**Kick-off: motorised camera dolly on rails**

Rental houses want a powered tracking dolly that a two-person crew can set up for smooth moves. They run the equipment themselves and pay for its repairs. Track sections get mixed up in their stores, so any section must fit any other. Wear parts must be changeable with hand tools.

**Volume and cost:** 200 sets a year, at a works cost of no more than €2,600 a set.

**Use**
- Payload is 100 kg driven (tripod, camera and a rider), and 200 kg at rest, standing between the rails.
- The tripod's floor spreader has its feet on a 750 mm equilateral triangle.
- Travel is at least 4 m. Top speed is at least 0.9 m/s, with steady creep at 0.02 m/s.
- With 100 kg aboard it reaches 0.5 m/s within 1.2 s.
- One operator works beside the track by radio. A rider with both hands on the camera must also be able to drive.
- Noise is at most 45 dB(A) at 2 m and 0.3 m/s.
- With a flat battery the crew pushes it by hand, without drag from the drive.

**Safety**
- It slows itself before either track end.
- Rolling free at 0.25 m/s with 200 kg aboard, it is still stopped there.
- An emergency stop cuts the drive even if one switching element fails.

**Size and handling**
- The deck is no more than 170 mm above the floor.
- The car passes an 850 mm door. No track piece is longer than 1.8 m.
- The set weighs at most 80 kg without tripod and camera, and no item more than 35 kg.
- Set-up needs no tools.

**Supply and place**
- It runs on the 26 V, 12 A V-mount camera batteries that crews already use, with a rated drive power of 150 W and no cable to the floor.
- It works on levelled track, in dry and dusty places, at 5 to 40 °C.

We are a small machine builder with machining, sheet metal, welding and assembly. Regular suppliers cover castings, forgings, extrusions, mouldings, printed parts, springs, coatings and electronics.

## Design

**What the car must push and carry**

1. **Loads.** I budget 31 kg for the car, so 131 kg moves. Starting at 0.5 m/s² with 2% rolling resistance takes 131 × 0.5 + 0.02 × 131 × 9.81 = 91 N. At rest, the worst case is 200 kg over one corner: 1,962 + 76 = about 2,040 N.

**A low deck on round rails**

2. **Wheels astride the tube.** 72 mm wheels on top of the rail need flanges and put the deck at 57 + 72 + 3 + 35 + 4.2 = 171 mm. Pairs at 90° astride a 32 mm tube guide themselves, and the deck's top comes to 153 mm. Each corner has a swivelling bogie with two pairs, 80 mm apart, so one pair still carries while the other crosses a joint. The cost aim decides the wheels: 72 mm skate wheels with 608 bearings are bought, which avoids our own wheel tools and gives the owner standard spares.

3. **Rails.** Sleepers stand 470 mm apart. As a simple span, 32 × 1.5 mm 304 tube sees 1,020 N × 195 mm / 1,047 mm³ = 190 MPa and sags 1.3 mm with the corner load. Aluminium tube of that size would sag 2.8 times as much. The 620 mm gauge keeps the wheels 5 mm inside the deck's edge.

4. **Sections.** Three 2 m sections break the 1.8 m limit, so there are four of 1.5 m. Each measures 1.59 m over spigot and latch. Welding distorts a frame, so the rail ends are bored afterwards in one fixture, and spigots and sockets are bonded in on master pins. That makes every section fit every other. The spigots wear the sockets, and a bonded socket can't be changed with hand tools, so each has a 24 mm brass liner, held by one M3 screw from below. With an H7/g6 fit the screw pushes it at most 0.02 mm off centre. The spigot has 0.075 mm all round, so 0.055 mm is left and the sections stay interchangeable. Over-centre latches draw the joints shut.

5. **Deck.** The tripod's triangle is 650 mm across, and the deck is 770 × 1,000 mm. The frame is welded 304 tube with three ribs. A 3 mm steel top would weigh 18 kg and take the car past 35 kg; 5052 aluminium weighs 6 kg.

**Grip that doesn't depend on the load**

6. **A separate drive wheel.** A belt or rack along the track would need joining at every section. Driving one running wheel fails when the car is light: with a 13 kg camera it grips with about 23 N, and 31 N is needed. A sprung wheel on the right rail has the same grip at every load.

7. **Preload and groove.** The spring gives 16 mm × 10.7 N/mm = about 172 N, which is 172 × 128/240 = 92 N at the wheel. The arm's weight brings it to about 112 N. A flat tyre would grip with 0.6 × 112 = 67 N, which is too little, and more preload would lift the front right bogie of the empty car. A V-groove with 28° flanks gives 112/sin 28° = 239 N on the flanks, and 143 N of grip.

8. **Motor.** A 150 W, 0.48 N m servo motor with a 7:1 reducer straight on the wheel gives 0.48 × 7 × 0.9/0.036 = 84 N: short of the 91 N, and only 4 N above what the brief's 1.2 s start needs. A 20:30 toothed belt raises this to 0.48 × 10.5 × 0.89/0.036 = 125 N, at 1.08 m/s.

9. **Arm.** Motor and wheel hang on a 6061 arm that swings on a 20 mm pin. The drive's 160 N peak, 240 mm out, puts 38 N m on two bronze bushes 54 mm apart: 710 N each sideways. The spring's force and the rail's depth below the pin bring this to nearly 900 N, or 3.4 MPa. Four turns of the preload screw take the spring off the arm and lift the wheel 5 mm for hand pushing. The arm then slides off without tools.

**The ends of the track**

10. **Slow first, then buffer.** Full speed with 131 kg is 76 J, far beyond a compact spring. Sensors therefore see a flag on each stop at least 850 mm before the buffer. Slowing to 0.3 m/s takes about 415 mm, or 555 mm on dusty rails. The buffer's 45 mm stroke then takes 11.7 J. The stops clamp on the right rail. If one slips, it meets the end sleeper after 11 mm.

**Power and leads**

11. **Controller.** Battery and controller share an aluminium upright, which is also the heat sink. The driver limits the motor to 10 A and draws at most 9.3 A, below the battery's 12 A. One contact of the stop button drops a relay; the other opens a transistor switch in series with it. A radio remote and a double foot switch serve the two operators.

12. **Cables.** Motor and encoder leads loop round the battery to locking plugs. The near sensor's lead runs down to the arm in a sleeve. The far sensor's passes through the deck and is clipped inboard of the wheels.

**Making, at 200 sets a year**

- Track, frame and handle: 304 tube, sawn, drilled or bent, and welded in jigs.
- Tread plate: punched and embossed on a turret, so it needs no press tool of its own. Two yellow lines over the rails are painted on through a stencil.
- Bogie bodies: sawn from bevelled 6061 strip, drilled in a jig.
- Arm, mount, stops, upright and remote case: milled 6061.
- Pivot pin, axle and preload screw: turned 303. Spring cup, lift spool, rail sockets and their liners: turned brass. The spring seat is milled brass.
- Buffer rods: 42CrMo4, ground and nickel plated.
- Tray, cover and flags: 5052 sheet, laser-cut and folded.
- Drive tyre: TPU moulded on its hub, then its groove is turned true.
- Belt guard: printed PA12, since a mould wouldn't pay.
- Bought: motor, belt, pulleys, wheels, bearings, latches, battery, driver, sensors, switches, plugs and deck notice.

**Assembly and service**

1. Weld the sections, bore their ends, bond in the ferrules, push in the liners and set their screws.
2. Weld the deck frame and rivet the plate on, drilling the frame through it. Stick on the notice.
3. Fit the drive mount and preload unit, then the bogies.
4. Build the arm, tension the belt with its jack screw, fit the guard, slide the arm on its pin.
5. Wire the controller on its carrier.
6. Set the car on the track, fit the handle, fix the carrier with two thumb screws, plug in the leads, clamp the stops.

A running wheel comes off with one M8 bolt. With its screw backed off, a socket liner is drawn out with a hook. The drive tyre is moulded on, so it is replaced with its hub.

**Check against the brief**

- Driven payload and start: met by calculation; 0.5 m/s in 1.0 s. Dusty rails leave about 100 N of grip for the 91 N; the brief's 1.2 s needs 80 N. That grip is an estimate, to be measured.
- 200 kg at rest: to be tested. The rail's 190 MPa is close to 304's 205 MPa. If it stays bent, a 2 mm wall brings it to 149 MPa.
- Tripod: met, 650 mm across on a 770 mm deck.
- Travel: met, 4.46 m. Top speed: met, 1.08 m/s.
- Creep and noise: to be tested.
- Radio and rider control: met in layout; radio range to be tested.
- Hand pushing: to be tested. The wheel lifts 5 mm, but the arm's swing also moves it sideways, so the groove's inner flank clears the rail by less than 1 mm. If it rubs, the preload screw must lift the arm further.
- Slowing before the ends: met by calculation at 100 kg; to be tested.
- Free roll: 231 × 0.25²/2 = 7.2 J against 11.7 J; met by calculation with the load central, to be tested off centre.
- Emergency stop: two switching elements in series; fault test to come.
- Deck height: met, 153 mm. Door: met, 770 mm. Track piece: met, 1.59 m.
- Mass: met by estimate, 70 kg for the set and 31 kg for the car.
- Tool-free set-up and interchangeable sections: met in layout. Hand-tool repair: met for wheels, belt, socket liners and drive hub, though the tyre and hub are a special spare. Met for the bronze bushes too: they need a press, so they are sold ready pressed into their bogie body, pivot block or buffer housing, which hexagon keys release. Missed for the draw latches: they are welded on, and must be screwed on instead.
- 26 V battery, 150 W, no floor cable: met. Temperature and dust: to be tested.
- Cost: not costed; a full costing against the €2,600 has to come before release. Bought wheels, plain tube and few moulds serve it.

Trade-offs I accept, save where a change is named:

- Only weight holds the car on the rails. A 200 kg load at the deck's edge, 75 mm outside a rail, gives 147 N m. The car's weight, taken as central, gives only 94 N m against it, so the car tips. One person of 100 kg there gives 74 N m. Drive, battery and controller, about 8 kg some 190 mm right of the middle, leave 94 − 15 = 79 N m at the right rail: too close on a budgeted weight, so tipping there is to be tested. At the left rail the preload takes 112 N × 0.62 m = 69 N m from 94 + 15 = 109 N m, so one person at that edge lifts the right bogies some 5 mm, until the spring lets go. The lines painted over the rails and a notice on the deck, in front of the handle, therefore tell people to keep between them, from the first step on, and to step on one at a time. Signs don't hold the car down, so this stays open: catches that reach under the rails' flanks, clear of the sleepers, have to be worked out.
- Preload leaves the empty car's front right bogie only about 13 N. It is to be tried over the joints; if it lifts, that corner needs added weight.
- There is no holding brake, and the buffers have no damper and can't take a full-speed hit. If the belt breaks at speed, nothing else brakes the car, so a brake that works without the belt, or longer, damped buffers, must be designed. Holding the car while people step on and off is missed. It needs a hand-set rail brake: how hard it must grip a dusty rail, and how it does so without lifting a wheel or catching at the joints, have to be worked out and tried. The notice also tells the crew to keep hold of a car pushed by hand and to slow it before the buffers.
- The handle's grip is only about 0.7 m above the floor.

Open points, not yet in the model that follows:

- Holding up its release: rail brake, stopping with a broken belt, catches against tipping, screwed latches.

design.py (build123d, millimetres) builds the pieces and their assembly, and ends with product, the parts list, where each made piece names the folder of its shop programs. Its other words: bodies: what moves as one, the first standing still; joins: how the copies of a body hold; joints: a tree, each at 0 in the pose drawn; stops: copies that meet at the end of a range; couples: gears, screws, belts and cables; followers: pushed along until they touch; springs: their two ends; cables: drawn only; order: each copy with the way it comes from, and how far; show: about six seconds of the product at work; beside: lies by the product; carries: the load of its use; yearly: how many are made in a year; spec: the ratings, loads, sizes and flows of such a product; drives: what moves each axis; tools: tool points with their payload; unit: two parts of one bought reducer or screw. Part 1 of 4:

FILE: design.py
"""Motorised camera dolly on a ladder track, with its buffer stops and radio remote.

x runs across the track, y along it from the near rail ends, z up.
"""

import math
from functools import cache

from build123d import *


PITCH = {2.5: 0.45, 3: 0.5, 4: 0.7, 5: 0.8, 6: 1, 8: 1.25, 10: 1.5, 12: 1.75}  # metric coarse threads

# Track
GAUGE, SECTION, SECTIONS = 620, 1500, 4
RAIL_D, RAIL_WALL = 32, 1.5
TUBE_WALL, TUBE_R = 1.5, 3  # all rectangular tube
SLEEPER_L, SLEEPER_W, SLEEPER_H = 670, 40, 25
SLEEPERS, SLEEPER_END = 4, 45  # in a section; from its end to the first
CAP_T = 1.5
VENT_D = 4  # lets the air out of a tube that is welded shut
RAIL_SEAT = (29.5, 50)  # bored in both ends of each rail after welding, in one fixture that sets the gauge
FERRULE_D, FERRULE_L, FERRULE_RIM = 29.3, 48, 2  # socket and spigot; bonded on master pins, so that all sections join
SPIGOT_D, SPIGOT_L, SPIGOT_PLAY, SPIGOT_TAPER = 20, 45, 0.15, 20
LINER_D, LINER_SINK, LINER_END, LINER_BACK = 24, 0.5, 46, 22  # the socket's wearing part, H7/g6; the wider bore behind it lets a hook draw it out
LINER_SCREW_AT, LINER_SCREW_HOLE, LINER_GROOVE = 12, 3.5, (4, 0.5)  # an M3 screw from below holds it by its groove
LATCH_W, LATCH_T, LATCH_TOP, LATCH_HOOK = 44, 1.5, 18, (-80, 10)  # places are behind and above the middle of the sleeper's top
LATCH_PIVOT, LATCH_LINK, LATCH_OVER = (-13, 11), 20, 6  # the link under the cover draws 20 mm, and rests so many degrees past centre
LATCH_OPEN, LATCH_DROOP = 65, 35.5  # the free latch: its link stands up, and its cover hangs down to the floor
RAIL_Z = SLEEPER_H + RAIL_D / 2
RAIL_L = SECTION - 2 * FERRULE_RIM
SLEEPER_PITCH = (SECTION - 2 * SLEEPER_END) / (SLEEPERS - 1)

# Deck
DECK_W, DECK_L, DECK_FRONT = 770, 1000, 810
FRAME_Z, FRAME_W, FRAME_H = 114, 25, 35
RIB_YS = (-210, 0, 210)  # cross ribs; the deck sags 1.8 mm under 200 kg
BOGIE_Y = 420  # the bosses are welded in a jig; the tyres take up its 0.3 mm
BOSS_D, BOSS_HOLE, BOSS_THREAD = 24, 24.2, 19  # kingpin boss
TREAD_T = 3
TREAD_EDGE = 0.5  # its sheared rim is broken above and below, where hands lift the car
BAR_L, BAR_W, BAR_H, BAR_PITCH, BARS = 42, 4, 1.2, 15, 4  # raised bars; embossed, not rolled
TREAD_STEP, TREAD_COLUMNS, TREAD_ROWS = 42, 8, 10  # groups of bars, each way from the middle
NOTICE, NOTICE_AT = (180, 70, 0.5), (0, 430)  # in front of the handle, lower than the bars round it
RIVET_HOLE = 4.1  # the welded frame is drilled through the holes of the tread plate
SIDE_RIVETS, END_RIVETS, RIB_RIVETS = (-378, -126, 126, 378), (-290, -100, 100, 290), (-126, 126)
RIVET_NUT = {4: (6, 9, 8.7, 4.5), 5: (7, 10, 9.8, 5.5)}  # hole, head, length as set, thread
RIVET_NUT_HEAD = 1
DECK_GROMMET, DECK_GROMMET_HOLE = (296, 1016), 12  # for the far sensor's lead
CAR_Y = DECK_FRONT + DECK_L / 2
FRAME_TOP = FRAME_Z + FRAME_H
FRAME_MID = FRAME_Z + FRAME_H / 2
DECK_TOP = FRAME_TOP + TREAD_T + BAR_H
SIDE_X, END_Y = (DECK_W - FRAME_W) / 2, (DECK_L - FRAME_W) / 2
BEAM_L = DECK_W - 2 * FRAME_W
DECK_RIVETS = [(s * SIDE_X, y) for s in (-1, 1) for y in SIDE_RIVETS] + [(x, s * END_Y) for s in (-1, 1) for x in END_RIVETS] + [(x, y) for y in RIB_YS for x in RIB_RIVETS]

# Push handle
HANDLE_D, HANDLE_WALL, HANDLE_W, HANDLE_R = 22, 2, 440, 36
HANDLE_KINK, HANDLE_RISE, HANDLE_LEAN = 113, 460, 13  # upright part, leaning part, its angle
CROSSBAR_D, CROSSBAR_WALL, CROSSBAR_AT = 12, 1.2, 172
GRIP_D, GRIP_DROP = 30, 38
PLUG_HEAD, PLUG_L = 2, 12  # closes each end of the handle
SOCKET_D, SOCKET_L, SOCKET_BORE, SOCKET_DEEP, SOCKET_DRAIN = 28, 91, 22.3, 85, 16
SOCKET_HOLE = 31
SOCKET_FOOT, SOCKET_FOOT_L, SOCKET_SCREW_Z = 35, 33, 14  # welded between the rear tube and the bogie beam: 500 N at the grip gives 105 MPa there
SOCKET_Y = DECK_L / 2 - FRAME_W - SOCKET_FOOT / 2

# Bogies
WHEEL_D, WHEEL_W, WHEEL_EDGE, CORE_D = 72, 28, 5, 54
CORE_LOBES = 6
WHEEL_PITCH, WHEEL_LEAN = 80, 45  # two pairs in a bogie
BEARING_608, SPACER_L, SHIM_T, CORE_GRIP = (8, 22, 7), 10, 1, 0.04
BOGIE_L, BOGIE_W, BOGIE_H, AXLE_THREAD = 110, 60, 23.6, 17
KINGPIN_D, KINGPIN_L, SWIVEL = 12, 30, 1  # on straight track the tyres allow a degree each way
KINGPIN_BUSH = (12, 18, 12, 24, 3)  # bore, outside, length, flange, its thickness
BOGIE_Z = FRAME_Z - KINGPIN_BUSH[4]
TYRE_GIVE = 0.1  # under load
WHEEL_REACH = (RAIL_D + WHEEL_D) / 2 - TYRE_GIVE
AXLE_SEAT = 1.5 * SPACER_L + BEARING_608[2]  # from a wheel's middle to the bogie's face
SIN_LEAN, COS_LEAN = math.sin(math.radians(WHEEL_LEAN)), math.cos(math.radians(WHEEL_LEAN))
BOGIE_APEX = RAIL_Z + AXLE_SEAT / SIN_LEAN - BOGIE_Z
BOGIE_SECTION = [(-BOGIE_W / 2, 0), (-BOGIE_W / 2, BOGIE_APEX + BOGIE_W / 2), (BOGIE_APEX + BOGIE_H, -BOGIE_H), (-BOGIE_APEX - BOGIE_H, -BOGIE_H), (BOGIE_W / 2, BOGIE_APEX + BOGIE_W / 2), (BOGIE_W / 2, 0)]

# Drive mount and arm; x is measured from the pivot
PIVOT_X, PIVOT_Z = 70, 121
MOUNT_T, MOUNT_X, MOUNT_Z, MOUNT_LOBE = 12, (-88, 156), (-5, 28), (24, -19)
MOUNT_BOLTS = (-76, -52, 110, 146)  # the last two go into the spring seat
CRUSH_D, CRUSH_WALL, CRUSH_HOLE = 10, 1.5, 10.2  # sleeves that keep the bolts from crushing the tube
PIN_D, PIN_COLLAR, PIN_COLLAR_T, PIN_TAP, PIN_THREAD, PIN_FLOAT = 20, 32, 3, 18, 22, 0.3
PIVOT_BUSH = (20, 26, 16, 32, 3)
BLOCK_W, BLOCK_L, BLOCK_H = 72, 67, 64
BLOCK_GAP, BLOCK_GAP_DEEP = (13, 39), 48  # from the back
BLOCK_SCREWS = [(x, y) for x in (-25, 25) for y in (-6.5, -53)]
BLOCK_DOWELS, BLOCK_DOWEL_L = [(0, -6.5), (0, -53)], 20  # they keep the arm square to its pivot
BLOCK_FACE_SCREW = (-12, 15)
KNOB_D, KNOB_T, KNOB_HUB, KNOB_HUB_L, KNOB_RECESS = 54, 16, 24, 20, (22, 6)
KNOB_HOLE_AT, KNOB_HOLE = (-18, 8), (4, 5)
ARM_Z, ARM_T, ARM_END = 76, 12, 160
TAIL_X, TAIL_W, TAIL_L, TAIL_SLOT, TAIL_RAMP = 128, 34, 72, 18, 1.5
ARM_SCREWS = (-8, -41, -61)  # into the end of the bar
ARM_LIFT, WHEEL_LIFT = 2, 1.2  # degrees: all that the arm can rise, and what the preload screw lifts it
SEAT_W, SEAT_L, SEAT_H, SEAT_Z, SEAT_POCKET, SEAT_STOP = 60, 32, 22, 124, (23.5, 4), (16, 7.5)

# The preload screw has two positions, each against a stop. Screwed down, its spring and the arm's weight press the tyre on with 112 N
# at every load, and the wheel follows the rail 5 mm down and 8 mm up. Screwed up, its spool takes the spring and lifts the wheel 5 mm;
# the arm then slides off its pivot, and on again, without tools.
# The front right bogie, next to the drive wheel, keeps 13 N of the empty car's weight, 41 N with the camera and 258 N with 100 kg.
POST_D, POST_GUIDE, POST_COLLAR_T, POST_L, POST_TAP, POST_TURNS = 15, 10, 3, 66, 10, 4
CUP_D, CUP_T, CUP_SPIGOT, CUP_H, CUP_BORE, CUP_DROP = 26, 3, 16, 8, 10.2, 2.7
SPOOL_NECK, SPOOL_D, SPOOL_T, SPOOL_GAP = 14, 30, 4, 3.7
STAR_KNOB, STAR_HUB, STAR_INSERT = (40, 26), (14, 13), (10.5, 15)  # DIN 6336
SPRING_PIN_D, SPRING_PIN_L, SPRING_PIN_WALL, SPRING_PIN_CHAMFER, SPRING_PIN_SLOT = 2.5, 12, 0.5, 0.5, 0.3  # ISO 8752; with it the knob drives the screw both ways
STAR_PIN_AT = STAR_HUB[1] / 2  # hub, insert and screw are drilled together, with the knob seated on the spool
SPRING_D, SPRING_WIRE, SPRING_COILS, SPRING_FREE = 22, 2.5, 5, 44  # 10.7 N/mm, 172 N as fitted
HEAD_SINK, BLOCK_TAP, ARM_TAP, SEAT_TAP, SMALL_TAP = 6.5, 13, 15, 17, 7  # depths of counterbores and threads
ARM_BACK = DECK_FRONT - MOUNT_T - PIVOT_BUSH[4]
ARM_TOP = ARM_Z + ARM_T
POST_Y = DECK_FRONT + FRAME_W + SEAT_L / 2
POST_Z = SEAT_Z + SEAT_POCKET[1] - POST_TURNS * PITCH[10]
POST_STUD = SEAT_Z + SEAT_H - SEAT_STOP[1] - POST_Z
CUP_RISE = round((TAIL_X + CUP_D / 2) * math.tan(math.radians(ARM_LIFT)), 1)
POST_BODY = POST_Z - ARM_TOP - CUP_H - CUP_RISE
POST_SHOULDER = POST_Z - ARM_TOP + CUP_DROP
SPOOL_Z = ARM_Z - SPOOL_GAP - SPOOL_T
POST_PIN = POST_Z - SPOOL_Z + STAR_PIN_AT
SPRING_L = POST_Z - POST_COLLAR_T - ARM_TOP - CUP_T
PIN_L = MOUNT_T + BLOCK_L + 2 * PIVOT_BUSH[4] + PIN_FLOAT
BOLT_Z = FRAME_MID - PIVOT_Z

# Motor, belt and drive wheel
PLATE_T, PLATE_R, PLATE_CORNER, PLATE_FOOT = 14, 43, 18, 4
PILOT_BORE, FLANGE_SLOT, FLANGE_SINK, GUARD_TAP = 50.1, (6, 10), 5.5, 9.5
BELT_TAKE_UP, JACK_L = 2, 25  # a jack screw pushes the motor along its slots to tension the belt
MOTOR_D, FLANGE_T, RING_L, MOTOR_L, CAP_D, CAP_L = 84, 10, 26, 46, 66, 40
PILOT_D, FLANGE_PCD, SHAFT_D, SHAFT_COLLAR = 50, 70, 14, 20  # servo reducer face with a 5 mm key
REDUCER_RATIO, MOTOR_RPM = 7, 3000
MOTOR_PLUG_AT, MOTOR_PLUG_LEAN, ENCODER_LEAD_LEAN = 24, 15, 60
MOTOR_SCREW_AT = (74, 10)  # on its case: back from the flange, and degrees below its front
BELT_PITCH, BELT_W, BELT_TEETH, SMALL_TEETH, LARGE_TEETH = 5, 15, 50, 20, 30  # HTD 5M
BELT_CENTRES, BELT_SLANT = 61.99, 19
PULLEY_W, PULLEY_FLANGE, PULLEY_GAP = 20, 1.5, 5
DRIVE_AHEAD = 38  # of the deck's edge
BEARING_6901, HUB_GRIP = (12, 24, 6), 0.01
HUB_D, HUB_SEAT, HUB_NECK, HUB_BORE, HUB_RECESS = 66, 32, 34, 20, 3
# The tyre's groove wedges on the rail, so that 112 N of preload presses its flanks with 240 N. The mount's bolts are tightened with the groove on the rail.
TYRE_D, TYRE_W, TYRE_EDGE, TYRE_T, TYRE_STOCK = 80, 44, 2, 4, 0.5  # wider than a running wheel, to take the groove
ROLL_R, GROOVE_FLANK, GROOVE_ROOT = 36, 28, 25
HUB_FLAT, HUB_FLAT_L, HUB_SET_SCREWS, SPACER_BORE = 15.4, 17, (6.5, 13.5), 12.2
AXLE_FLATS, AXLE_FLANGE_T, AXLE_SHOULDER, AXLE_STUD, AXLE_TAP = 19, 4, 15, 13.5, 13
GUARD_R, GUARD_WALL, GUARD_H, GUARD_SKIRT, GUARD_SLOT = (24, 31), 2.5, 33, 16, 37
GUARD_EAR_R, GUARD_EARS, GUARD_EAR_T = 32, (90, 180, 270), 4
PLATE_X = PIVOT_X + ARM_END
GROOVE_TOUCH = [(RAIL_D / 2 - TYRE_GIVE) * f(math.radians(GROOVE_FLANK)) for f in (math.cos, math.sin)]  # beside and above the rail's axis
DRIVE_Y, DRIVE_Z = DECK_FRONT - DRIVE_AHEAD, RAIL_Z + GROOVE_TOUCH[1] + ROLL_R
AXLE_AT = (BELT_CENTRES * math.sin(math.radians(BELT_SLANT)), -BELT_CENTRES * math.cos(math.radians(BELT_SLANT)))
MOTOR_Y, MOTOR_Z = DRIVE_Y - AXLE_AT[0], DRIVE_Z - AXLE_AT[1]
HUB_X = PLATE_X + PLATE_T + PULLEY_GAP
HUB_L = GAUGE / 2 + TYRE_W / 2 - HUB_X
HUB_SPAN = HUB_L - HUB_RECESS  # over both bearings
MOTOR_BACK = FLANGE_T + RING_L + MOTOR_L


def polar(r, degrees):
    return r * math.cos(math.radians(degrees)), r * math.sin(math.radians(degrees))


FLANGE_SCREWS = [polar(FLANGE_PCD / 2, BELT_SLANT + 45 + 90 * k) for k in range(4)]
GUARD_SCREWS = [polar(GUARD_EAR_R, BELT_SLANT - 90 + a) for a in GUARD_EARS]
FOOT_SCREWS = [(ARM_BACK + y - MOTOR_Y, ARM_Z + ARM_T / 2 - MOTOR_Z) for y in ARM_SCREWS]
JACK_TOUCH = polar(MOTOR_D / 2, BELT_SLANT - 90)
JACK_AT = (ARM_END - FLANGE_T / 2, MOTOR_Y + JACK_TOUCH[0] + 1.9 - ARM_BACK)  # the edge of its flat point bears on the reducer's flange

# Limit sensors
SENSOR, SENSOR_HOLES, SENSOR_HOLE_BACK = (31, 20, 11), 25.4, 3
SENSOR_X, SENSOR_Y = 140, -44  # on the arm, from its pivot and its back
BRACKET_T, BRACKET_W, BRACKET_LEG, BRACKET_DROP, BRACKET_SENSOR_Z = 3, 25, 52, 57, -37
BRACKET_HOLES, BRACKET_HOLE, BRACKET_AIM = (-43, -19), 4.5, 2.5  # the first is a slot, for aiming by 3 degrees each way
BRACKET_X = 233.5
CLIP_X, CLIP_W, CLIP_DROP = 215, 16, 4.5  # clips hold the far sensor's lead under the deck, inboard of the wheels

# Carrier for battery and controller
CARRIER_X, CARRIER_Y = 216, 915
BASE_W, BASE_L, BASE_T, BASE_R, BASE_SHIFT, PAD_T = 124, 136, 6, 8, 28, 2
CARRIER_SCREWS, PAD_HOLE = [(194, 930), (290, 930)], 11  # thumb screws hold it to rivet nuts in the deck
UPRIGHT_L, UPRIGHT_H, UPRIGHT_T, UPRIGHT_SCREWS = 120, 120, 18, (-48, 48)
UPRIGHT_WINDOW, UPRIGHT_WINDOW_Y = (76, 18), 20
UPRIGHT_GROOVE, UPRIGHT_GROOVE_Y = (8, 44, 3), 50
BOW_D, BOW_SPAN, BOW_R, BOW_RISE, BOW_DEEP, BOW_X = 8, 68, 12, 22, 14, -18
BOW_HOLE, BOW_LEAD_IN, V_TAP, FOOT_TAP = 8.3, 0.5, 10, 12
BOW_SLOT = 10  # one leg stands in a hole, the other in a slot that takes up the scatter of the bent span
BATTERY, V_PLATE = (120, 82, 44), (120, 80, 12)
V_SCREWS = [(x, y) for x in (-44, 44) for y in (-24, 24)]
V_RELEASE = (35, 14, 7, 6)  # its red button: place, length, width, height
BOX_Y, BOX_L, BOX_H, BOX_W, BOX_T, BOX_R = 76, 120, 80, 66, 1.5, 1.5
TRAY_H, LIP_L, LIP_H = 76.6, 18, 72
TRAY_HOLE, COVER_HOLE, CLINCH_HOLE = 3.4, 3.6, 4.2
COVER_SCREWS = [(x, y) for x in (-49.5, 49.5) for y in (-24, 24)]
BOARD, BOARD_T, BOARD_R, STANDOFF_L = (78, 72), 1.6, 3, 40
BOARD_HOLES = [(x, y) for x in (-35, 35) for y in (-32, 32)]
DRIVER, DRIVER_X, DRIVER_SCREWS = (54, 56, 18), -2, [(-25, 0), (21, 0)]
RESISTOR, RESISTOR_AT, RESISTOR_HOLE_IN = (16, 21, 5), (-38.5, -17), 5  # TO-247; bedded in thermal paste on the upright, its heat sink
RESISTOR_WINDOW, RESISTOR_GAP = (18, 30), 1  # in the tray's floor, round the resistor and its leads
RESISTOR_WINDOW_AT = (RESISTOR_AT[0], RESISTOR_AT[1] - RESISTOR_HOLE_IN - RESISTOR_GAP + RESISTOR_WINDOW[1] / 2)
FLOOR_SCREWS = [*BOARD_HOLES, *DRIVER_SCREWS]
STOP_AT, STOP_HOLE, STOP_NOTCH = (48, 5), 16.2, 24  # the emergency stop stands alone on the cover, toward the operator beside the track
LEAD_AT, LEAD_HOLE, GROMMET_HOLE = (33, -10), 14, 8
FRONT_PANEL = {"power": (-2, 32, 16.2), "near": (10, 11, 8.2), "vent": (29, 20, 4)}  # up from the middle, out from the upright, hole
REAR_PANEL = {"motor": (-19, 16, 12.2), "encoder": (-19, 44, 16.2), "pedal": (5, 16, 12.2), "far": (27, 20, 8.2), "antenna": (27, 49, 6.5)}
BOARD_PLUGS = {"battery": (-33, -20), "near": (-34.5, -6.5), "brake": (-33, 7), "driver": (-33, 20), "signals": (12, 31),
               "power": (34, -20), "stop": (34, -6), "pedal": (34, 7), "far": (34, 19), "radio": (20, 12)}
CARRIER_Z = DECK_TOP + PAD_T + BASE_T
BOW_LEGS = (BOW_X - BOW_SPAN / 2, BOW_X + BOW_SPAN / 2)

# Buffer stops, measured from the rail's axis
STOP_Y, STOP_L = 106, 60
STOP_X, STOP_Z, STOP_GAP, STOP_NOSE, STOP_NOSE_Z = (-36, 40), (-21, 75), 12, 12, 60
JAW_TOP, JAW_HEEL = 58, 6
HEEL_L = STOP_GAP - 0.3  # the groove meets the rail before the heel lands
JAW_STUD_HOLE, JAW_DOWEL_HOLE, LEVER_TAP, HOUSING_TAP, FLAG_TAP, ROD_TAP = 9, (6.3, 18), 20, 8, 10, 11
LEVER_Z, LEVER_STUD, LEVER_L, LEVER_TURN = 28, 63, 85, (38, -10)
DOWEL_Z, DOWEL_Y, DOWEL_D, DOWEL_L, DOWEL_DEEP = 44, 18, 6, 40, 14
CLOCK_X, CLOCK_Z = (-28, 21), (DOWEL_D - RAIL_D) / 2 + 0.1  # a pin in the body and one in the jaw lie on the end sleeper, and keep the stop upright within 0.3 degrees
STOP_RECESS, STOP_RECESS_R, STOP_SCREW_Z = (48, 2), 5, 40
HOUSING, HOUSING_R, HOUSING_X, HOUSING_AXIS, HOUSING_SEAT = (34, 40, 34), 8, -16, 25, 14
FLUTE_R, FLUTE_DEEP, FLUTE_Z = 12, 0.8, 9
HOUSING_SCREWS = [(x, y) for x in (-11.5, 11.5) for y in (-13, 13)]
BUFFER_BUSH = (8, 12, 8, 16, 2)
ROD_D, STROKE = 7.95, 45
BUFFER_SPRING_D, BUFFER_WIRE, BUFFER_COILS, BUFFER_SPRING_L, BUFFER_FREE = 16.3, 2.8, 24, 130, 132  # 500 N when home, 11.7 J: it stops 235 kg from 0.3 m/s and the car with its camera from 0.7 m/s
SLEEVE_D, SLEEVE_WALL, SLEEVE_BORE = 10, 1, 8.2  # tube, reamed so that it slides over the rod and leaves room for glue
TIP_D, TIP_L, TIP_BORE, TIP_SOCKET, TIP_WEB = 22, 14, 8.2, 4, 4
FLAG_ARM_L, FLAG_ARM_W, FLAG_ARM_Z, FLAG_ARM_T, FLAG_FOOT = 78, 30, 49, 12, (8, 24)
FLAG_ARM_SCREWS, FLAG_SCREWS = [(-8, 18.5), (8, 18.5)], (-48, -24)
FLAG_T, FLAG_X, FLAG_W = 1.5, (-80, -16), 26
FLAG_HOLE, NEAR_FLAG, FAR_FLAG = 4.5, (*FLAG_X, 26), (-73, -59, 80)  # each finger: from, to, drop
FAR_BAR = (18, 44)  # a bar across the far finger, from this drop to that; like the near finger, it gives the beam the flag's whole width
BUFFER_GUIDE = HOUSING[1] + 2 * BUFFER_BUSH[4]
ROD_L = BUFFER_GUIDE + BUFFER_SPRING_L + TIP_SOCKET
BUFFER_REACH = BUFFER_GUIDE / 2 + BUFFER_SPRING_L + TIP_L
TRAVEL = (STOP_Y + BUFFER_REACH - DECK_FRONT, SECTIONS * SECTION - STOP_Y - BUFFER_REACH - DECK_FRONT - DECK_L)

# Remote: x to the right, y in from its face, z up
REMOTE_AT = (-1240, 75, 0)
CASE_W, CASE_D, CASE_H, CASE_BEVEL, CASE_FACE, CASE_END, LID_T = 60, 26.5, 135, 6, 3, 3.5, 1.5
CASE_STEP, LAMPS, LAMP_D = (21.5, 0.8), [(-5.5, 27), (5.5, 27)], 2
ROOM_W, ROOM_R, LEDGE_Y, LEDGE_R, CASE_TAP, KEY_HOLE = 48, 4, 12, 4, 6, 10.2
STICK_Z, STICK_HOLE, KEY_DIMPLE = 99, 30, 4
STICK_PINS, STICK_PIN_PITCH, STICK_LEG_SPAN, STICK_LEG_HOLE = 8.73, 2.5, (12.65, 10), 1.5  # land pattern of the 16 mm RKJXV thumb stick
KEYS, KEY_D, KEY_RING, KEY_RING_DEEP, KEY_FLANGE, KEY_PROUD = [(x, z) for z in (66, 38) for x in (-10.5, 10.5)], 10, 14, 0.8, 12, 1.5
SLIDE_Z, SLIDE_SLOT = 16.5, (14, 8)
USB_SLOT, USB_Y = (13, 7), 10.4  # takes a USB-C plug
TOP_PANEL = {"mode": (-13, 14, 12.2), "antenna": (1, 9, 6.5), "speed": (14.5, 18, 7.2)}
REMOTE_BOARD, REMOTE_BOARD_Z, TACT_H, KEY_PLAY = (44, 105), 56.5, 7.3, 0.4
STICK_LEGS = [(s * STICK_LEG_SPAN[0] / 2, STICK_Z - REMOTE_BOARD_Z + t * STICK_LEG_SPAN[1] / 2) for s in (-1, 1) for t in (-1, 1)]
REMOTE_BOARD_SCREWS = [(x, z) for x in (-18.5, 18.5) for z in (24, 84)]
LID_SCREWS = [(x, z) for x in (-27, 27) for z in (10, 125)]
CELL, CELL_Z, CELL_TAPE = (34, 51.5, 6), 54, 1
REMOTE_PLUGS = {"cell": (-15, -42), "mode": (-16, 47), "speed": (16, 45), "radio": (5, 0)}
ANTENNA_L, STUB_L = 135, 45

# Foot switch
PEDAL_AT, PEDAL_TURN, PEDAL_BASE, PEDAL, PEDAL_X, PEDAL_SWING = (-25, 1086), -14, (142, 124, 26), (50, 86, 11), 36, 4
PEDAL_HINGE, COIL_AT, COIL_R = (-28, 37), (-212, 930), 64

# The load: tripod, head and camera
CROWN_AT, HINGE_R, HINGE_DROP = (-41, 1270, 767), 56, 15
TRIPOD_FEET, SPREADER_HUB, FOOT_Z = [(-343, 937), (-249, 1679), (333, 1240)], (-74, 1277), 24
LEG_W, LEG_TUBE, LEG_OUTER, LEG_MIDDLE, LEG_LOWER = 94, 14, 555, (120, 620), 480
PAN, TILT, TILT_AT, TILT_RANGE = -9, -2, (8, 0, 89), 45
LENS_AT, ROSETTE_AT, MONITOR_AT = (-116, 0, 180), (-63, -38, 94), (-128, -41, 378)  # from the tilt axis
PLATE_LEVERS = [((13, -35, 50), (0, -1, 0)), ((-48, -35, 50), (0, -1, 0)), ((36, -35, 50), (0, -1, 0))]

RELIEF = {8: (2.5, 6.2), 10: (2.5, 7.8), 12: (3, 9.4)}  # groove at the end of a thread: width, diameter
CAP_HEAD = {3: (5.5, 2.5), 4: (7, 3), 5: (8.5, 4), 6: (10, 5)}  # ISO 4762: head, key
COUNTERBORE = {4: (4.5, 8), 5: (5.5, 9.5), 6: (6.6, 11)}  # clearance hole, counterbore
BUTTON_HEAD = {3: (5.7, 1.65, 2), 4: (7.6, 2.2, 2.5), 5: (9.5, 2.75, 3), 6: (10.5, 3.3, 4), 8: (14, 4.4, 5)}  # ISO 7380: head, height, key
GX = {8: (11, 1.5, 7.5, 8, 5.6, 7.5, 22), 12: (15, 2, 9.5, 10, 9.6, 13, 34), 16: (19, 2.5, 11.5, 12, 13.2, 17, 39)}  # flange, its thickness, front, back, bore, plug body, plug length
UP, DOWN = (Align.CENTER, Align.CENTER, Align.MIN), (Align.CENTER, Align.CENTER, Align.MAX)
PX, NX, PY, NY, PZ, NZ = (1, 0, 0), (-1, 0, 0), (0, 1, 0), (0, -1, 0), (0, 0, 1), (0, 0, -1)
CUT = Mode.SUBTRACT


# ---------------------------------------------------------------- features


def frame(at, z=PZ, x=None):
    return Plane(tuple(at), x_dir=x and tuple(x), z_dir=tuple(z)).location


def outline(*corners, plane=Plane.XZ):
    """A closed sketch. A third number chamfers that corner, or rounds it if negative."""
    area = sum(a[0] * b[1] - a[1] * b[0] for a, b in zip(corners, corners[1:] + corners[:1]))
    with BuildSketch(plane) as sketch:
        Polygon(*[c[:2] for c in corners[:: 1 if area > 0 else -1]], align=None)
        for u, v, size in (c for c in corners if len(c) == 3):
            corner = sketch.vertices().sort_by_distance((u, v, 0))[0]
            chamfer(corner, size) if size > 0 else fillet(corner, -size)
    return sketch.sketch


def turned(*corners):
    """Revolves a half section (radius, z) about z."""
    revolve(outline(*corners), Axis.Z)


def rod(a, b, d, mode=Mode.ADD):
    with Locations(frame(a, Vector(b) - Vector(a))):
        Cylinder(d / 2, (Vector(b) - Vector(a)).length, align=UP, mode=mode)


def slab(xs, ys, zs, mode=Mode.ADD):
    with Locations((min(xs), min(ys), min(zs))):
        Box(*(abs(b - a) for a, b in (xs, ys, zs)), align=Align.MIN, mode=mode)


def drilled(d, deep, lead_in=0):
    Cylinder(d / 2, deep, align=DOWN, mode=CUT)
    if lead_in:
        Cone(d / 2, d / 2 + lead_in, lead_in, align=DOWN, mode=CUT)


def tap_drill(d):
    return 6.8 if d == 8 else 10.2 if d == 12 else d - PITCH[d]


def tap_hole_depth(d, deep):
    return deep + round(1.7 * PITCH[d] + 0.05, 1)


def relieved(d, shoulder, end):
    """The half section of a threaded end, from its shoulder to its tip."""
    width, root = RELIEF[d]
    z = shoulder + math.copysign(width, end - shoulder)
    return [(root / 2, shoulder), (root / 2, z), (d / 2, z), (d / 2, end, round(0.7 * PITCH[d], 1)), (0, end)]


def tapped(d, deep):
    drilled(d, deep)
    drilled(tap_drill(d), tap_hole_depth(d, deep))


def counterbored(d, through, deep):
    drilled(COUNTERBORE[d][0], through)
    drilled(COUNTERBORE[d][1], deep)


def dowel_hole(deep):
    """Reamed for a press fit."""
    drilled(DOWEL_D - 0.02, deep, 0.4)
    drilled(DOWEL_D - 0.2, deep + 1.5)


def hexagon(flats, z0, z1, mode=Mode.ADD):
    with BuildSketch(Plane.XY.offset(z0)) as section:
        RegularPolygon(flats / 2, 6, major_radius=False)
    extrude(section.sketch, z1 - z0, mode=mode)


def tube_along_x(length, w, h, mitred=False):
    with BuildSketch(Plane.YZ) as section:
        RectangleRounded(w, h, TUBE_R)
        RectangleRounded(w - 2 * TUBE_WALL, h - 2 * TUBE_WALL, TUBE_R - TUBE_WALL, mode=CUT)
    extrude(section.sketch, length / 2, both=True)
    if mitred:
        far, near = length / 2 + w / 2, length / 2 - 3 * w / 2
        extrude(outline((-far, w), (-near, -w), (near, -w), (far, w), plane=Plane.XY), h, both=True, mode=Mode.INTERSECT)


@cache
def ring(bore, outside, length):
    with BuildPart() as piece:
        Cylinder(outside / 2, length, align=UP)
        Cylinder(bore / 2, length, align=UP, mode=CUT)
    return piece.part


# ---------------------------------------------------------------- track


@cache
def make_rail():
    with BuildPart() as rail:
        add(ring(RAIL_D - 2 * RAIL_WALL, RAIL_D, RAIL_L))
        with Locations((0, 0, RAIL_L), frame((0, 0, 0), NZ)):
            drilled(*RAIL_SEAT)
        with Locations(frame((0, RAIL_D / 2, LINER_SCREW_AT - FERRULE_RIM), PY)):
            drilled(LINER_SCREW_HOLE, 2 * RAIL_WALL)
    return rail.part


@cache
def make_sleeper():
    with BuildPart() as sleeper:
        tube_along_x(SLEEPER_L - 2 * CAP_T, SLEEPER_W, SLEEPER_H)
        with Locations(frame((0, 0, -SLEEPER_H / 2), NZ)):
            drilled(VENT_D, 2 * TUBE_WALL)
    return sleeper.part


@cache
def make_sleeper_cap():
    with BuildPart() as cap:
        with BuildSketch():
            RectangleRounded(SLEEPER_W, SLEEPER_H, TUBE_R)
        extrude(amount=CAP_T)
    return cap.part


@cache
def make_rail_socket():
    rim, body, seat, back, end = RAIL_D / 2 - 0.1, FERRULE_D / 2, LINER_D / 2, LINER_BACK / 2, FERRULE_RIM + FERRULE_L
    with BuildPart() as socket:
        turned((seat, 0, 0.5), (rim, 0), (rim, FERRULE_RIM), (body, FERRULE_RIM), (body, end, 1), (back, end), (back, LINER_END), (seat, LINER_END))
        with Locations(frame((0, body, LINER_SCREW_AT), PY)):
            drilled(3, body - back)
    return socket.part


@cache
def make_socket_liner():
    bore, seat, root = SPIGOT_D / 2, (LINER_D - 0.02) / 2, LINER_D / 2 - LINER_GROOVE[1]
    near, far = LINER_SCREW_AT - LINER_GROOVE[0] / 2, LINER_SCREW_AT + LINER_GROOVE[0] / 2
    with BuildPart() as liner:
        turned((bore, LINER_SINK, 1), (seat, LINER_SINK), (seat, near), (root, near), (root, far), (seat, far), (seat, LINER_END, 0.5), (bore, LINER_END))
    return liner.part


@cache
def make_rail_spigot():
    rim, body, pin, end = RAIL_D / 2 - 0.1, FERRULE_D / 2, (SPIGOT_D - SPIGOT_PLAY) / 2, -FERRULE_RIM - FERRULE_L
    with BuildPart() as spigot:
        turned((0, end), (body, end, 1), (body, -FERRULE_RIM), (rim, -FERRULE_RIM), (rim, 0), (pin, 0), (pin, SPIGOT_L - SPIGOT_TAPER), (pin - 2, SPIGOT_L), (0, SPIGOT_L))
    return spigot.part


# ---------------------------------------------------------------- deck and handle


def frame_member(length, rivets):
    """A mitred length of the deck's edge, its outside toward +y."""
    tube_along_x(length, FRAME_W, FRAME_H, mitred=True)
    with Locations(*[(x, 0, FRAME_H / 2) for x in rivets]):
        drilled(RIVET_HOLE, 2 * TUBE_WALL)


@cache
def make_deck_side():
    with BuildPart() as side:
        frame_member(DECK_L, SIDE_RIVETS)
    return side.part


def make_deck_front():
    with BuildPart() as front:
        frame_member(DECK_W, END_RIVETS)
        with Locations(*[frame((-PIVOT_X - x, FRAME_W / 2, 0), PY) for x in MOUNT_BOLTS]):
            drilled(COUNTERBORE[6][0], FRAME_W)
        with Locations(*[frame((-PIVOT_X - x, -FRAME_W / 2, 0), NY) for x in MOUNT_BOLTS]):
            drilled(CRUSH_HOLE, 2 * TUBE_WALL)
    return front.part


def make_crush_sleeve():
    return ring(CRUSH_D - 2 * CRUSH_WALL, CRUSH_D, FRAME_W - TUBE_WALL)


def make_deck_rear():
    with BuildPart() as rear:
        frame_member(DECK_W, END_RIVETS)
        with Locations(*[frame((BRACKET_X + x, 0, -FRAME_H / 2), NZ) for x in BRACKET_HOLES]):
            drilled(RIVET_NUT[4][0], 2 * TUBE_WALL)
    return rear.part


def cross_member(w, h):
    tube_along_x(BEAM_L, w, h)
    with Locations(frame((0, 0, -h / 2), NZ)):
        drilled(VENT_D, 2 * TUBE_WALL)


@cache
def make_deck_rib():
    with BuildPart() as rib:
        cross_member(FRAME_W, FRAME_H)
        with Locations(*[(x, 0, FRAME_H / 2) for x in RIB_RIVETS]):
            drilled(RIVET_HOLE, 2 * TUBE_WALL)
    return rib.part


@cache
def make_bogie_beam():
    with BuildPart() as beam:
        cross_member(SLEEPER_W, SLEEPER_H)
        with Locations(*[(s * GAUGE / 2, 0, SLEEPER_H / 2) for s in (-1, 1)]):
            drilled(BOSS_HOLE, SLEEPER_H)
    return beam.part


@cache
def make_kingpin_boss():
    with BuildPart() as boss:
        turned((0, 0), (BOSS_D / 2, 0, 0.5), (BOSS_D / 2, FRAME_H, 1.5), (0, FRAME_H))
        with Locations(frame((0, 0, 0), NZ)):
            tapped(10, BOSS_THREAD)
    return boss.part


TREAD_HOLES = {
    RIVET_HOLE: DECK_RIVETS,
    SOCKET_HOLE: [(-HANDLE_W / 2, SOCKET_Y), (HANDLE_W / 2, SOCKET_Y)],
    RIVET_NUT[5][0]: [(x, y - CAR_Y) for x, y in CARRIER_SCREWS],
    DECK_GROMMET_HOLE: [(DECK_GROMMET[0], DECK_GROMMET[1] - CAR_Y)],
}


def bar_to_point(x, y, angle, point):
    (ux, uy), dx, dy = polar(1, angle), point[0] - x, point[1] - y
    return math.hypot(max(abs(dx * ux + dy * uy) - BAR_L / 2, 0), max(abs(dx * uy - dy * ux) - BAR_W / 2, 0))


def tread_bars():
    """Middle and direction of each raised bar; neighbouring groups lie crosswise, and none comes near a hole or the notice."""
    for i in range(-TREAD_COLUMNS, TREAD_COLUMNS + 1):
        for j in range(-TREAD_ROWS, TREAD_ROWS + 1):
            if (i + j) % 2 == 0:
                angle = 45 if i % 2 else 135
                for k in range(BARS):
                    dx, dy = polar((k - (BARS - 1) / 2) * BAR_PITCH, angle + 90)
                    x, y = i * TREAD_STEP + dx, j * TREAD_STEP + dy
                    by_notice = all(abs(a - b) < (size + BAR_L) / 2 for a, b, size in zip((x, y), NOTICE_AT, NOTICE))
                    if not by_notice and all(bar_to_point(x, y, angle, at) > d / 2 + BAR_H + 1.5 * TREAD_T for d, places in TREAD_HOLES.items() for at in places):
                        yield x, y, angle


def make_deck_notice():
    with BuildPart() as notice:
        with BuildSketch():
            RectangleRounded(*NOTICE[:2], 5)
        extrude(amount=NOTICE[2])
    return notice.part


def make_tread_plate():
    with BuildPart() as bar:
        with BuildSketch():
            Rectangle(BAR_L + 2 * BAR_H, BAR_W + 2 * BAR_H)
        extrude(amount=BAR_H, taper=45)
    with BuildPart() as blank:
        Box(DECK_W, DECK_L, TREAD_T, align=UP)
        chamfer(blank.edges().filter_by(Plane.XY), TREAD_EDGE)
        for d, places in TREAD_HOLES.items():
            with Locations(*[(x, y, TREAD_T) for x, y in places]):
                drilled(d, TREAD_T)
    root, *crown = bar.faces().sort_by(Axis.Z)
    plain, *rims, _ = blank.faces().sort_by(Axis.Z)
    spots = [Location((x, y, 0), angle) for x, y, angle in tread_bars()]
    flat = Face(plain.outer_wire(), [*plain.inner_wires(), *[root.outer_wire().moved(s) for s in spots]])
    underside = [flat, *[face.moved(s) for s in spots for face in crown]]
    top = [face.moved(Pos(0, 0, TREAD_T)) for face in underside]
    with BuildPart() as plate:
        add(Solid(Shell(underside + top + rims)), clean=False)
    return plate.part


@cache
def make_handle_socket():
    floor = SOCKET_L - SOCKET_DEEP
    with BuildPart() as socket:
        turned((SOCKET_DRAIN / 2, 0), (SOCKET_FOOT / 2, 0), (SOCKET_FOOT / 2, SOCKET_FOOT_L), (SOCKET_D / 2, SOCKET_FOOT_L), (SOCKET_D / 2, SOCKET_L, 0.5),
               (SOCKET_BORE / 2, SOCKET_L, 1), (SOCKET_BORE / 2, floor), (SOCKET_DRAIN / 2, floor))
        with Locations(frame((0, -SOCKET_FOOT / 2, SOCKET_SCREW_Z), NY)):
            drilled(6, SOCKET_FOOT / 2)
    return socket.part


def handle_point(side, along):
    """A point on a leg of the push handle, so far above its kink."""
    z, y = polar(along, HANDLE_LEAN)
    return side * HANDLE_W / 2, y, HANDLE_KINK + z


def swept_tube(corners, radius, outside, bore=0):
    with BuildLine() as path:
        FilletPolyline(*corners, radius=radius)
    with BuildSketch(Plane(corners[0], z_dir=Vector(corners[1]) - Vector(corners[0]))) as section:
        Circle(outside / 2)
        if bore:
            Circle(bore / 2, mode=CUT)
    sweep(section.sketch, path.wire())


def make_push_handle():
    legs = [[(s * HANDLE_W / 2, 0, 0), handle_point(s, 0), handle_point(s, HANDLE_RISE)] for s in (-1, 1)]
    with BuildPart() as handle:
        swept_tube(legs[0] + legs[1][::-1], HANDLE_R, HANDLE_D, HANDLE_D - 2 * HANDLE_WALL)
    return handle.part


def make_crossbar():  # its ends are square, and the weld fills the gap beside them
    return ring(CROSSBAR_D - 2 * CROSSBAR_WALL, CROSSBAR_D, HANDLE_W - HANDLE_D)


def axle_places():
    """Where each axle bolt enters the bogie body, z outward."""
    for y in (-WHEEL_PITCH / 2, WHEEL_PITCH / 2):
        for s in (-1, 1):
            middle = (s * WHEEL_REACH * SIN_LEAN, y, RAIL_Z + WHEEL_REACH * COS_LEAN - BOGIE_Z)
            yield frame(middle, (s * COS_LEAN, 0, -SIN_LEAN), PY) * Pos(0, 0, -AXLE_SEAT)


@cache
def make_bogie_body():
    with BuildPart() as body:
        extrude(outline(*BOGIE_SECTION), BOGIE_L / 2, both=True)
        with Locations((0, 0, 0), frame((0, 0, -BOGIE_H), NZ)):
            drilled(KINGPIN_BUSH[1], BOGIE_H, 0.5)
        with Locations(*axle_places()):
            tapped(8, AXLE_THREAD)
    return body.part


# ---------------------------------------------------------------- drive


def make_drive_mount():
    (left, right), (low, high), (half, bottom) = MOUNT_X, MOUNT_Z, MOUNT_LOBE
    with BuildPart() as mount:
        extrude(outline((left, low, -2), (-half, low, -7), (-half, bottom, -6), (half, bottom, -6), (half, low, -7), (right, low, -2), (right, high, -2), (left, high, -2), plane=Plane.XY), MOUNT_T)
        with Locations(frame((0, 0, 0), NZ)):
            drilled(10.5, MOUNT_T, 5.95)  # countersunk for M10
        with Locations((0, 0, MOUNT_T)):
            drilled(PIN_COLLAR + 0.1, PIN_COLLAR_T, 0.3)
        with Locations(*[(x, BOLT_Z, MOUNT_T) for x in MOUNT_BOLTS]):
            counterbored(6, MOUNT_T, HEAD_SINK)
    return mount.part


def make_pivot_pin():
    collar, journal, back = PIN_COLLAR / 2, (PIN_D - 0.05) / 2, MOUNT_T - PIN_COLLAR_T
    with BuildPart() as pin:  # its collar is screwed down in the mount and takes the arm's moment
        turned((0, back), (collar, back), (collar, MOUNT_T), (journal, MOUNT_T), (journal, PIN_L, 0.8), *relieved(12, PIN_L, PIN_L + PIN_THREAD))
        with Locations(frame((0, 0, back), NZ)):
            tapped(10, PIN_TAP)
    return pin.part


def make_pivot_block():
    with BuildPart() as block:
        slab((-BLOCK_W / 2, BLOCK_W / 2), (-BLOCK_L, 0), (0, BLOCK_H))
        fillet(block.edges().filter_by(Axis.Z), 2)
        slab((-BLOCK_W, BLOCK_W), (-BLOCK_GAP[1], -BLOCK_GAP[0]), (BLOCK_H - BLOCK_GAP_DEEP, BLOCK_H), CUT)
        with Locations(frame((0, 0, PIVOT_Z - ARM_TOP), PY), frame((0, -BLOCK_L, PIVOT_Z - ARM_TOP), NY)):
            drilled(PIVOT_BUSH[1], BLOCK_L, 0.5)
        with Locations(*[frame((x, y, 0), NZ) for x, y in BLOCK_SCREWS]):
            tapped(6, BLOCK_TAP)
        with Locations(*[frame((x, y, 0), NZ) for x, y in BLOCK_DOWELS]):
            drilled(DOWEL_D + 0.02, BLOCK_DOWEL_L - ARM_T + 1, 0.4)
            drilled(DOWEL_D - 0.2, BLOCK_DOWEL_L - ARM_T + 2.5)
        with Locations(frame((BLOCK_FACE_SCREW[0], -BLOCK_L, BLOCK_FACE_SCREW[1]), NY)):
            tapped(3, SMALL_TAP)
    return block.part


def make_pivot_knob():
    top, (recess, deep) = KNOB_HUB_L + KNOB_T, KNOB_RECESS
    with BuildPart() as knob:  # knurled on its rim
        turned((6, 0), (KNOB_HUB / 2, 0, 0.5), (KNOB_HUB / 2, KNOB_HUB_L, -1), (KNOB_D / 2, KNOB_HUB_L, 1.5), (KNOB_D / 2, top, 1.5), (recess / 2, top, 0.5), (recess / 2, top - deep), (6, top - deep))
        with Locations((*KNOB_HOLE_AT, top)):
            drilled(*KNOB_HOLE)
    return knob.part


SENSOR_SCREWS = [(SENSOR_X + s * SENSOR_HOLES / 2, SENSOR_Y - SENSOR[1] / 2 + SENSOR_HOLE_BACK) for s in (-1, 1)]


def make_arm_bar():
    left, a, b = -BLOCK_W / 2, TAIL_X - TAIL_W / 2, TAIL_X + TAIL_W / 2
    with BuildPart() as bar:
        extrude(outline((left, -BLOCK_L, -2), (ARM_END, -BLOCK_L), (ARM_END, 0), (b, 0, -8), (b, TAIL_L), (a, TAIL_L), (a, 0, -8), (left, 0, -2), plane=Plane.XY), ARM_T)
        with BuildSketch():  # the fork that slides over the preload screw
            with Locations((TAIL_X, TAIL_L)):
                SlotCenterToCenter(2 * (TAIL_L - POST_Y + ARM_BACK), TAIL_SLOT, rotation=90)
        extrude(amount=ARM_T, mode=CUT)
        chamfer(bar.edges().filter_by(Axis.X).group_by(Axis.Y)[-1], TAIL_RAMP)
        with Locations(*[(x, y, ARM_T) for x, y in BLOCK_DOWELS]):
            dowel_hole(ARM_T)
        with Locations((*JACK_AT, ARM_T)):
            drilled(5, ARM_T)
        with Locations(*[frame((x, y, 0), NZ) for x, y in BLOCK_SCREWS]):
            counterbored(6, ARM_T, HEAD_SINK)
        with Locations(*[(x, y, ARM_T) for x, y in SENSOR_SCREWS]):
            tapped(3, SMALL_TAP)
        with Locations(*[frame((ARM_END, y, ARM_T / 2), PX) for y in ARM_SCREWS]):
            tapped(6, ARM_TAP)
    return bar.part


def make_motor_plate():
    foot = ARM_Z - PLATE_FOOT - MOTOR_Z
    with BuildPart() as plate:
        with BuildSketch():
            add(outline((-PLATE_R, 0), (-PLATE_R, foot, -PLATE_CORNER), (PLATE_R, foot, -2), (PLATE_R, 0), plane=Plane.XY))
            Circle(PLATE_R)
        extrude(amount=PLATE_T)
        with BuildSketch():
            SlotCenterToCenter(BELT_TAKE_UP, PILOT_BORE, rotation=BELT_SLANT - 90)
        extrude(amount=PLATE_T, mode=CUT)
        chamfer(plate.faces().sort_by(Axis.Z)[0].inner_wires()[0].edges(), 0.5)
        for width, deep in zip(FLANGE_SLOT, (PLATE_T, FLANGE_SINK)):
            with BuildSketch(Plane.XY.offset(PLATE_T)):
                with Locations(*FLANGE_SCREWS):
                    SlotCenterToCenter(BELT_TAKE_UP, width, rotation=BELT_SLANT - 90)
            extrude(amount=-deep, mode=CUT)
        with Locations(*[(x, y, PLATE_T) for x, y in FOOT_SCREWS]):
            counterbored(6, PLATE_T, HEAD_SINK)
        with Locations(*[(x, y, PLATE_T) for x, y in GUARD_SCREWS]):
            tapped(4, GUARD_TAP)
        with Locations((*AXLE_AT, PLATE_T)):
            drilled(10, PLATE_T)
    return plate.part


def make_spring_seat():
    with BuildPart() as seat:
        Box(SEAT_W, SEAT_L, SEAT_H, align=UP)
        fillet(seat.edges().filter_by(Axis.Z), 2)
        with Locations(frame((0, 0, 0), NZ)):
            drilled(*SEAT_POCKET, 0.5)
            drilled(10, SEAT_H)
        with Locations((0, 0, SEAT_H)):
            drilled(*SEAT_STOP)
        with Locations(*[frame((x - TAIL_X, -SEAT_L / 2, FRAME_MID - SEAT_Z), NY) for x in MOUNT_BOLTS[2:]]):
            tapped(6, SEAT_TAP)
    return seat.part


def make_preload_screw():
    collar, body, guide = SPRING_D / 2, POST_D / 2, POST_GUIDE / 2
    with BuildPart() as post:
        turned(*relieved(10, 0, POST_STUD)[::-1], (collar, 0, 0.5), (collar, -POST_COLLAR_T), (body, -POST_COLLAR_T), (body, -POST_BODY, 0.5), (guide, -POST_BODY), (guide, -POST_SHOULDER), *relieved(8, -POST_SHOULDER, -POST_L))
        with Locations((0, 0, POST_STUD)):
            tapped(5, POST_TAP)
        rod((-guide, 0, -POST_PIN), (guide, 0, -POST_PIN), SPRING_PIN_D, CUT)
    return post.part


def make_spring_cup():
    with BuildPart() as cup:
        turned((CUP_BORE / 2, 0), (CUP_D / 2, 0, 0.5), (CUP_D / 2, CUP_T), (CUP_SPIGOT / 2, CUP_T), (CUP_SPIGOT / 2, CUP_H, 0.5), (CUP_BORE / 2, CUP_H))
    return cup.part


def make_lift_spool():
    top = POST_Z - POST_SHOULDER - SPOOL_Z
    with BuildPart() as spool:
        turned((4, 0), (SPOOL_D / 2, 0), (SPOOL_D / 2, SPOOL_T, 0.5), (SPOOL_NECK / 2, SPOOL_T), (SPOOL_NECK / 2, top, 0.5), (4, top))
    return spool.part


def make_preload_spring():
    return ring(SPRING_D - 2 * SPRING_WIRE, SPRING_D, SPRING_L)


def make_stub_axle():
    journal, end, corners = (BEARING_6901[0] - 0.02) / 2, PULLEY_GAP + HUB_SPAN - 0.1, math.ceil(AXLE_FLATS / math.sqrt(3))
    with BuildPart() as axle:
        turned(*relieved(10, 0, -AXLE_STUD)[::-1], (corners, 0), (corners, AXLE_FLANGE_T),
               (AXLE_SHOULDER / 2, AXLE_FLANGE_T), (AXLE_SHOULDER / 2, PULLEY_GAP), (journal, PULLEY_GAP), (journal, end, 0.5), (0, end))
        hexagon(AXLE_FLATS, -AXLE_STUD, end, Mode.INTERSECT)
        with Locations((0, 0, end)):
            tapped(8, AXLE_TAP)
    return axle.part


def groove(under, rim):
    """The drive wheel's groove as (radius, z) from one edge of a rim to the other, so far under the tread."""
    flank = math.radians(GROOVE_FLANK)
    side = [(r, GROOVE_TOUCH[0] + under / math.cos(flank) + (r - ROLL_R) * math.tan(flank)) for r in (rim, GROOVE_ROOT - under)]
    return [(r, -z) for r, z in side] + side[::-1]


@cache
def make_drive_hub():
    seat, bore, wide, rim = (BEARING_6901[1] - HUB_GRIP) / 2, HUB_BORE / 2, BEARING_6901[2], HUB_L - TYRE_W
    with BuildPart() as hub:  # its flanges back the tyre's flanks, and their rims are knurled to key it
        turned((seat, 0, 0.5), ((HUB_SEAT - 0.04) / 2, 0, 0.5), ((HUB_SEAT - 0.04) / 2, PULLEY_W), (HUB_NECK / 2, PULLEY_W), (HUB_NECK / 2, rim, -1), (HUB_D / 2, rim),
               *[(r, rim + TYRE_W / 2 + z) for r, z in groove(TYRE_T, HUB_D / 2)],
               (HUB_D / 2, HUB_L), (seat, HUB_L, 0.5), (seat, HUB_SPAN - wide), (bore, HUB_SPAN - wide), (bore, wide), (seat, wide))
        slab((HUB_FLAT, HUB_SEAT), (-HUB_SEAT, HUB_SEAT), (0, HUB_FLAT_L), CUT)
    return hub.part


def make_hub_spacer():
    return ring(SPACER_BORE, AXLE_SHOULDER, HUB_SPAN - 2 * BEARING_6901[2])


@cache
def tyre(bore):
    with BuildPart() as tread:
        turned((bore / 2, -WHEEL_W / 2), (WHEEL_D / 2, -WHEEL_W / 2, -WHEEL_EDGE), (WHEEL_D / 2, WHEEL_W / 2, -WHEEL_EDGE), (bore / 2, WHEEL_W / 2))
    return tread.part


def make_drive_tyre(stock=0):
    """It is moulded with stock in its groove, and turned true on its hub."""
    side, rim = TYRE_W / 2, TYRE_D / 2
    with BuildPart() as tread:
        turned((HUB_D / 2, -side), (rim, -side, -TYRE_EDGE), *groove(-stock, rim), (rim, side, -TYRE_EDGE), (HUB_D / 2, side), *groove(TYRE_T, HUB_D / 2)[::-1])
    return tread.part

def guard_plan(less, reach):
    small, large = (r - less for r in GUARD_R)
    slant = math.degrees(math.asin((large - small) / BELT_CENTRES))
    x, y = polar(small, 90 + slant)
    knee = x + (large - y) / math.tan(math.radians(slant))
    with BuildSketch() as plan:
        with BuildLine():
            ThreePointArc((x, y), (-small, 0), (x, -y))
            Polyline((x, -y), (knee, -large), (reach, -large), (reach, large), (knee, large), (x, y))
        make_face()
    return plan.sketch


def make_belt_guard():
    reach = BELT_CENTRES + GUARD_SKIRT
    with BuildPart() as guard:
        extrude(guard_plan(0, reach), GUARD_H, dir=PZ)
        fillet(guard.edges().group_by(Axis.Z)[-1].sort_by(Axis.X)[:-1], 2)
        with BuildSketch():
            with PolarLocations(GUARD_EAR_R - 5, len(GUARD_EARS), GUARD_EARS[0], 90 * len(GUARD_EARS)):
                SlotCenterToCenter(10, 11)
        extrude(amount=GUARD_EAR_T)
        extrude(guard_plan(GUARD_WALL, reach + 1), GUARD_H - GUARD_WALL, dir=PZ, mode=CUT)
        with BuildSketch():  # open toward the wheel, so that it slides over the hub
            with Locations((reach, 0)):
                SlotCenterToCenter(2 * GUARD_SKIRT, GUARD_SLOT)
        extrude(amount=GUARD_H, mode=CUT)
        with Locations(*[(*polar(GUARD_EAR_R, a), GUARD_EAR_T) for a in GUARD_EARS]):
            drilled(4.5, GUARD_EAR_T)
    return guard.part


BRACKET_SCREWS = [(BRACKET_W / 2 - 4.5, BRACKET_SENSOR_Z + s * SENSOR_HOLES / 2) for s in (-1, 1)]


def bracket_holes():
    with BuildSketch() as holes:
        with Locations((BRACKET_HOLES[0], 0)):
            SlotCenterToCenter(BRACKET_AIM, BRACKET_HOLE, rotation=90)
        with Locations((BRACKET_HOLES[1], 0)):
            Circle(BRACKET_HOLE / 2)
    return holes.sketch


def make_sensor_bracket():
    t = BRACKET_T
    with BuildPart() as bracket:
        extrude(outline((-BRACKET_LEG, 0), (t, 0, -2 * t), (t, -BRACKET_DROP), (0, -BRACKET_DROP), (0, -t, -t), (-BRACKET_LEG, -t)), BRACKET_W / 2, both=True)
        extrude(bracket_holes(), -t, mode=CUT)
        with Locations(*[frame((0, y, z), NX) for y, z in BRACKET_SCREWS]):
            drilled(3, t)
    return bracket.part


# ---------------------------------------------------------------- carrier and controller

BASE_SCREWS = [(-BASE_SHIFT, y) for y in UPRIGHT_SCREWS]
BASE_HOLES = [(x - CARRIER_X - BASE_SHIFT, y - CARRIER_Y) for x, y in CARRIER_SCREWS]


def make_carrier_base():
    with BuildPart() as base:
        with BuildSketch():
            RectangleRounded(BASE_W, BASE_L, BASE_R)
        extrude(amount=BASE_T)
        with Locations(*[frame((x, y, 0), NZ) for x, y in BASE_SCREWS]):
            drilled(5.5, BASE_T, 2.85)
        with Locations(*[(x, y, BASE_T) for x, y in BASE_HOLES]):
            drilled(COUNTERBORE[5][0], BASE_T)
    return base.part


def make_carrier_pad():
    with BuildPart() as pad:
        with BuildSketch():
            RectangleRounded(BASE_W - 4, BASE_L - 4, BASE_R - 2)
            with Locations(*BASE_HOLES):
                Circle(PAD_HOLE / 2, mode=CUT)
        extrude(amount=PAD_T)
    return pad.part


def make_carrier_upright():
    with BuildPart() as upright:
        with BuildSketch():
            with Locations((0, UPRIGHT_H / 2)):
                RectangleRounded(UPRIGHT_L, UPRIGHT_H, 2)
            with Locations((0, UPRIGHT_WINDOW_Y)):
                SlotOverall(*UPRIGHT_WINDOW, mode=CUT)
            with Locations((LEAD_AT[0], BOX_Y + LEAD_AT[1])):
                Circle(LEAD_HOLE / 2, mode=CUT)
        extrude(amount=UPRIGHT_T)
        with BuildSketch(Plane((-UPRIGHT_L / 2, UPRIGHT_GROOVE_Y, UPRIGHT_T / 2), x_dir=PY, z_dir=PX)):
            SlotOverall(UPRIGHT_GROOVE[1], UPRIGHT_GROOVE[0])
        extrude(amount=UPRIGHT_GROOVE[2], mode=CUT)
        with Locations(*[(x, BOX_Y + y, UPRIGHT_T) for x, y in [*FLOOR_SCREWS, RESISTOR_AT]]):
            tapped(3, SMALL_TAP)
        with Locations(*[frame((x, BOX_Y + y, 0), NZ) for x, y in V_SCREWS]):
            tapped(4, V_TAP)
        with Locations(*[frame((x, 0, UPRIGHT_T / 2), NY) for x in UPRIGHT_SCREWS]):
            tapped(5, FOOT_TAP)
        with Locations(frame((BOW_LEGS[0], UPRIGHT_H, UPRIGHT_T / 2), PY)):
            drilled(BOW_HOLE, BOW_DEEP, BOW_LEAD_IN)
        with BuildSketch(Plane((BOW_LEGS[1], UPRIGHT_H, UPRIGHT_T / 2), x_dir=PX, z_dir=NY)):
            SlotOverall(BOW_SLOT, BOW_HOLE)
        extrude(amount=BOW_DEEP, mode=CUT)
        top = upright.faces().sort_by(Axis.Y)[-1]
        chamfer(top.inner_wires().sort_by(Axis.X)[-1].edges(), BOW_LEAD_IN)
        with Locations(*[(x, UPRIGHT_H - BOW_DEEP / 2, UPRIGHT_T) for x in BOW_LEGS]):
            drilled(4, UPRIGHT_T / 2)
    return upright.part


def make_carrying_bow():
    half = BOW_SPAN / 2
    with BuildPart() as bow:
        swept_tube([(-half, -BOW_DEEP, 0), (-half, BOW_RISE, 0), (half, BOW_RISE, 0), (half, -BOW_DEEP, 0)], BOW_R, BOW_D)
    return bow.part
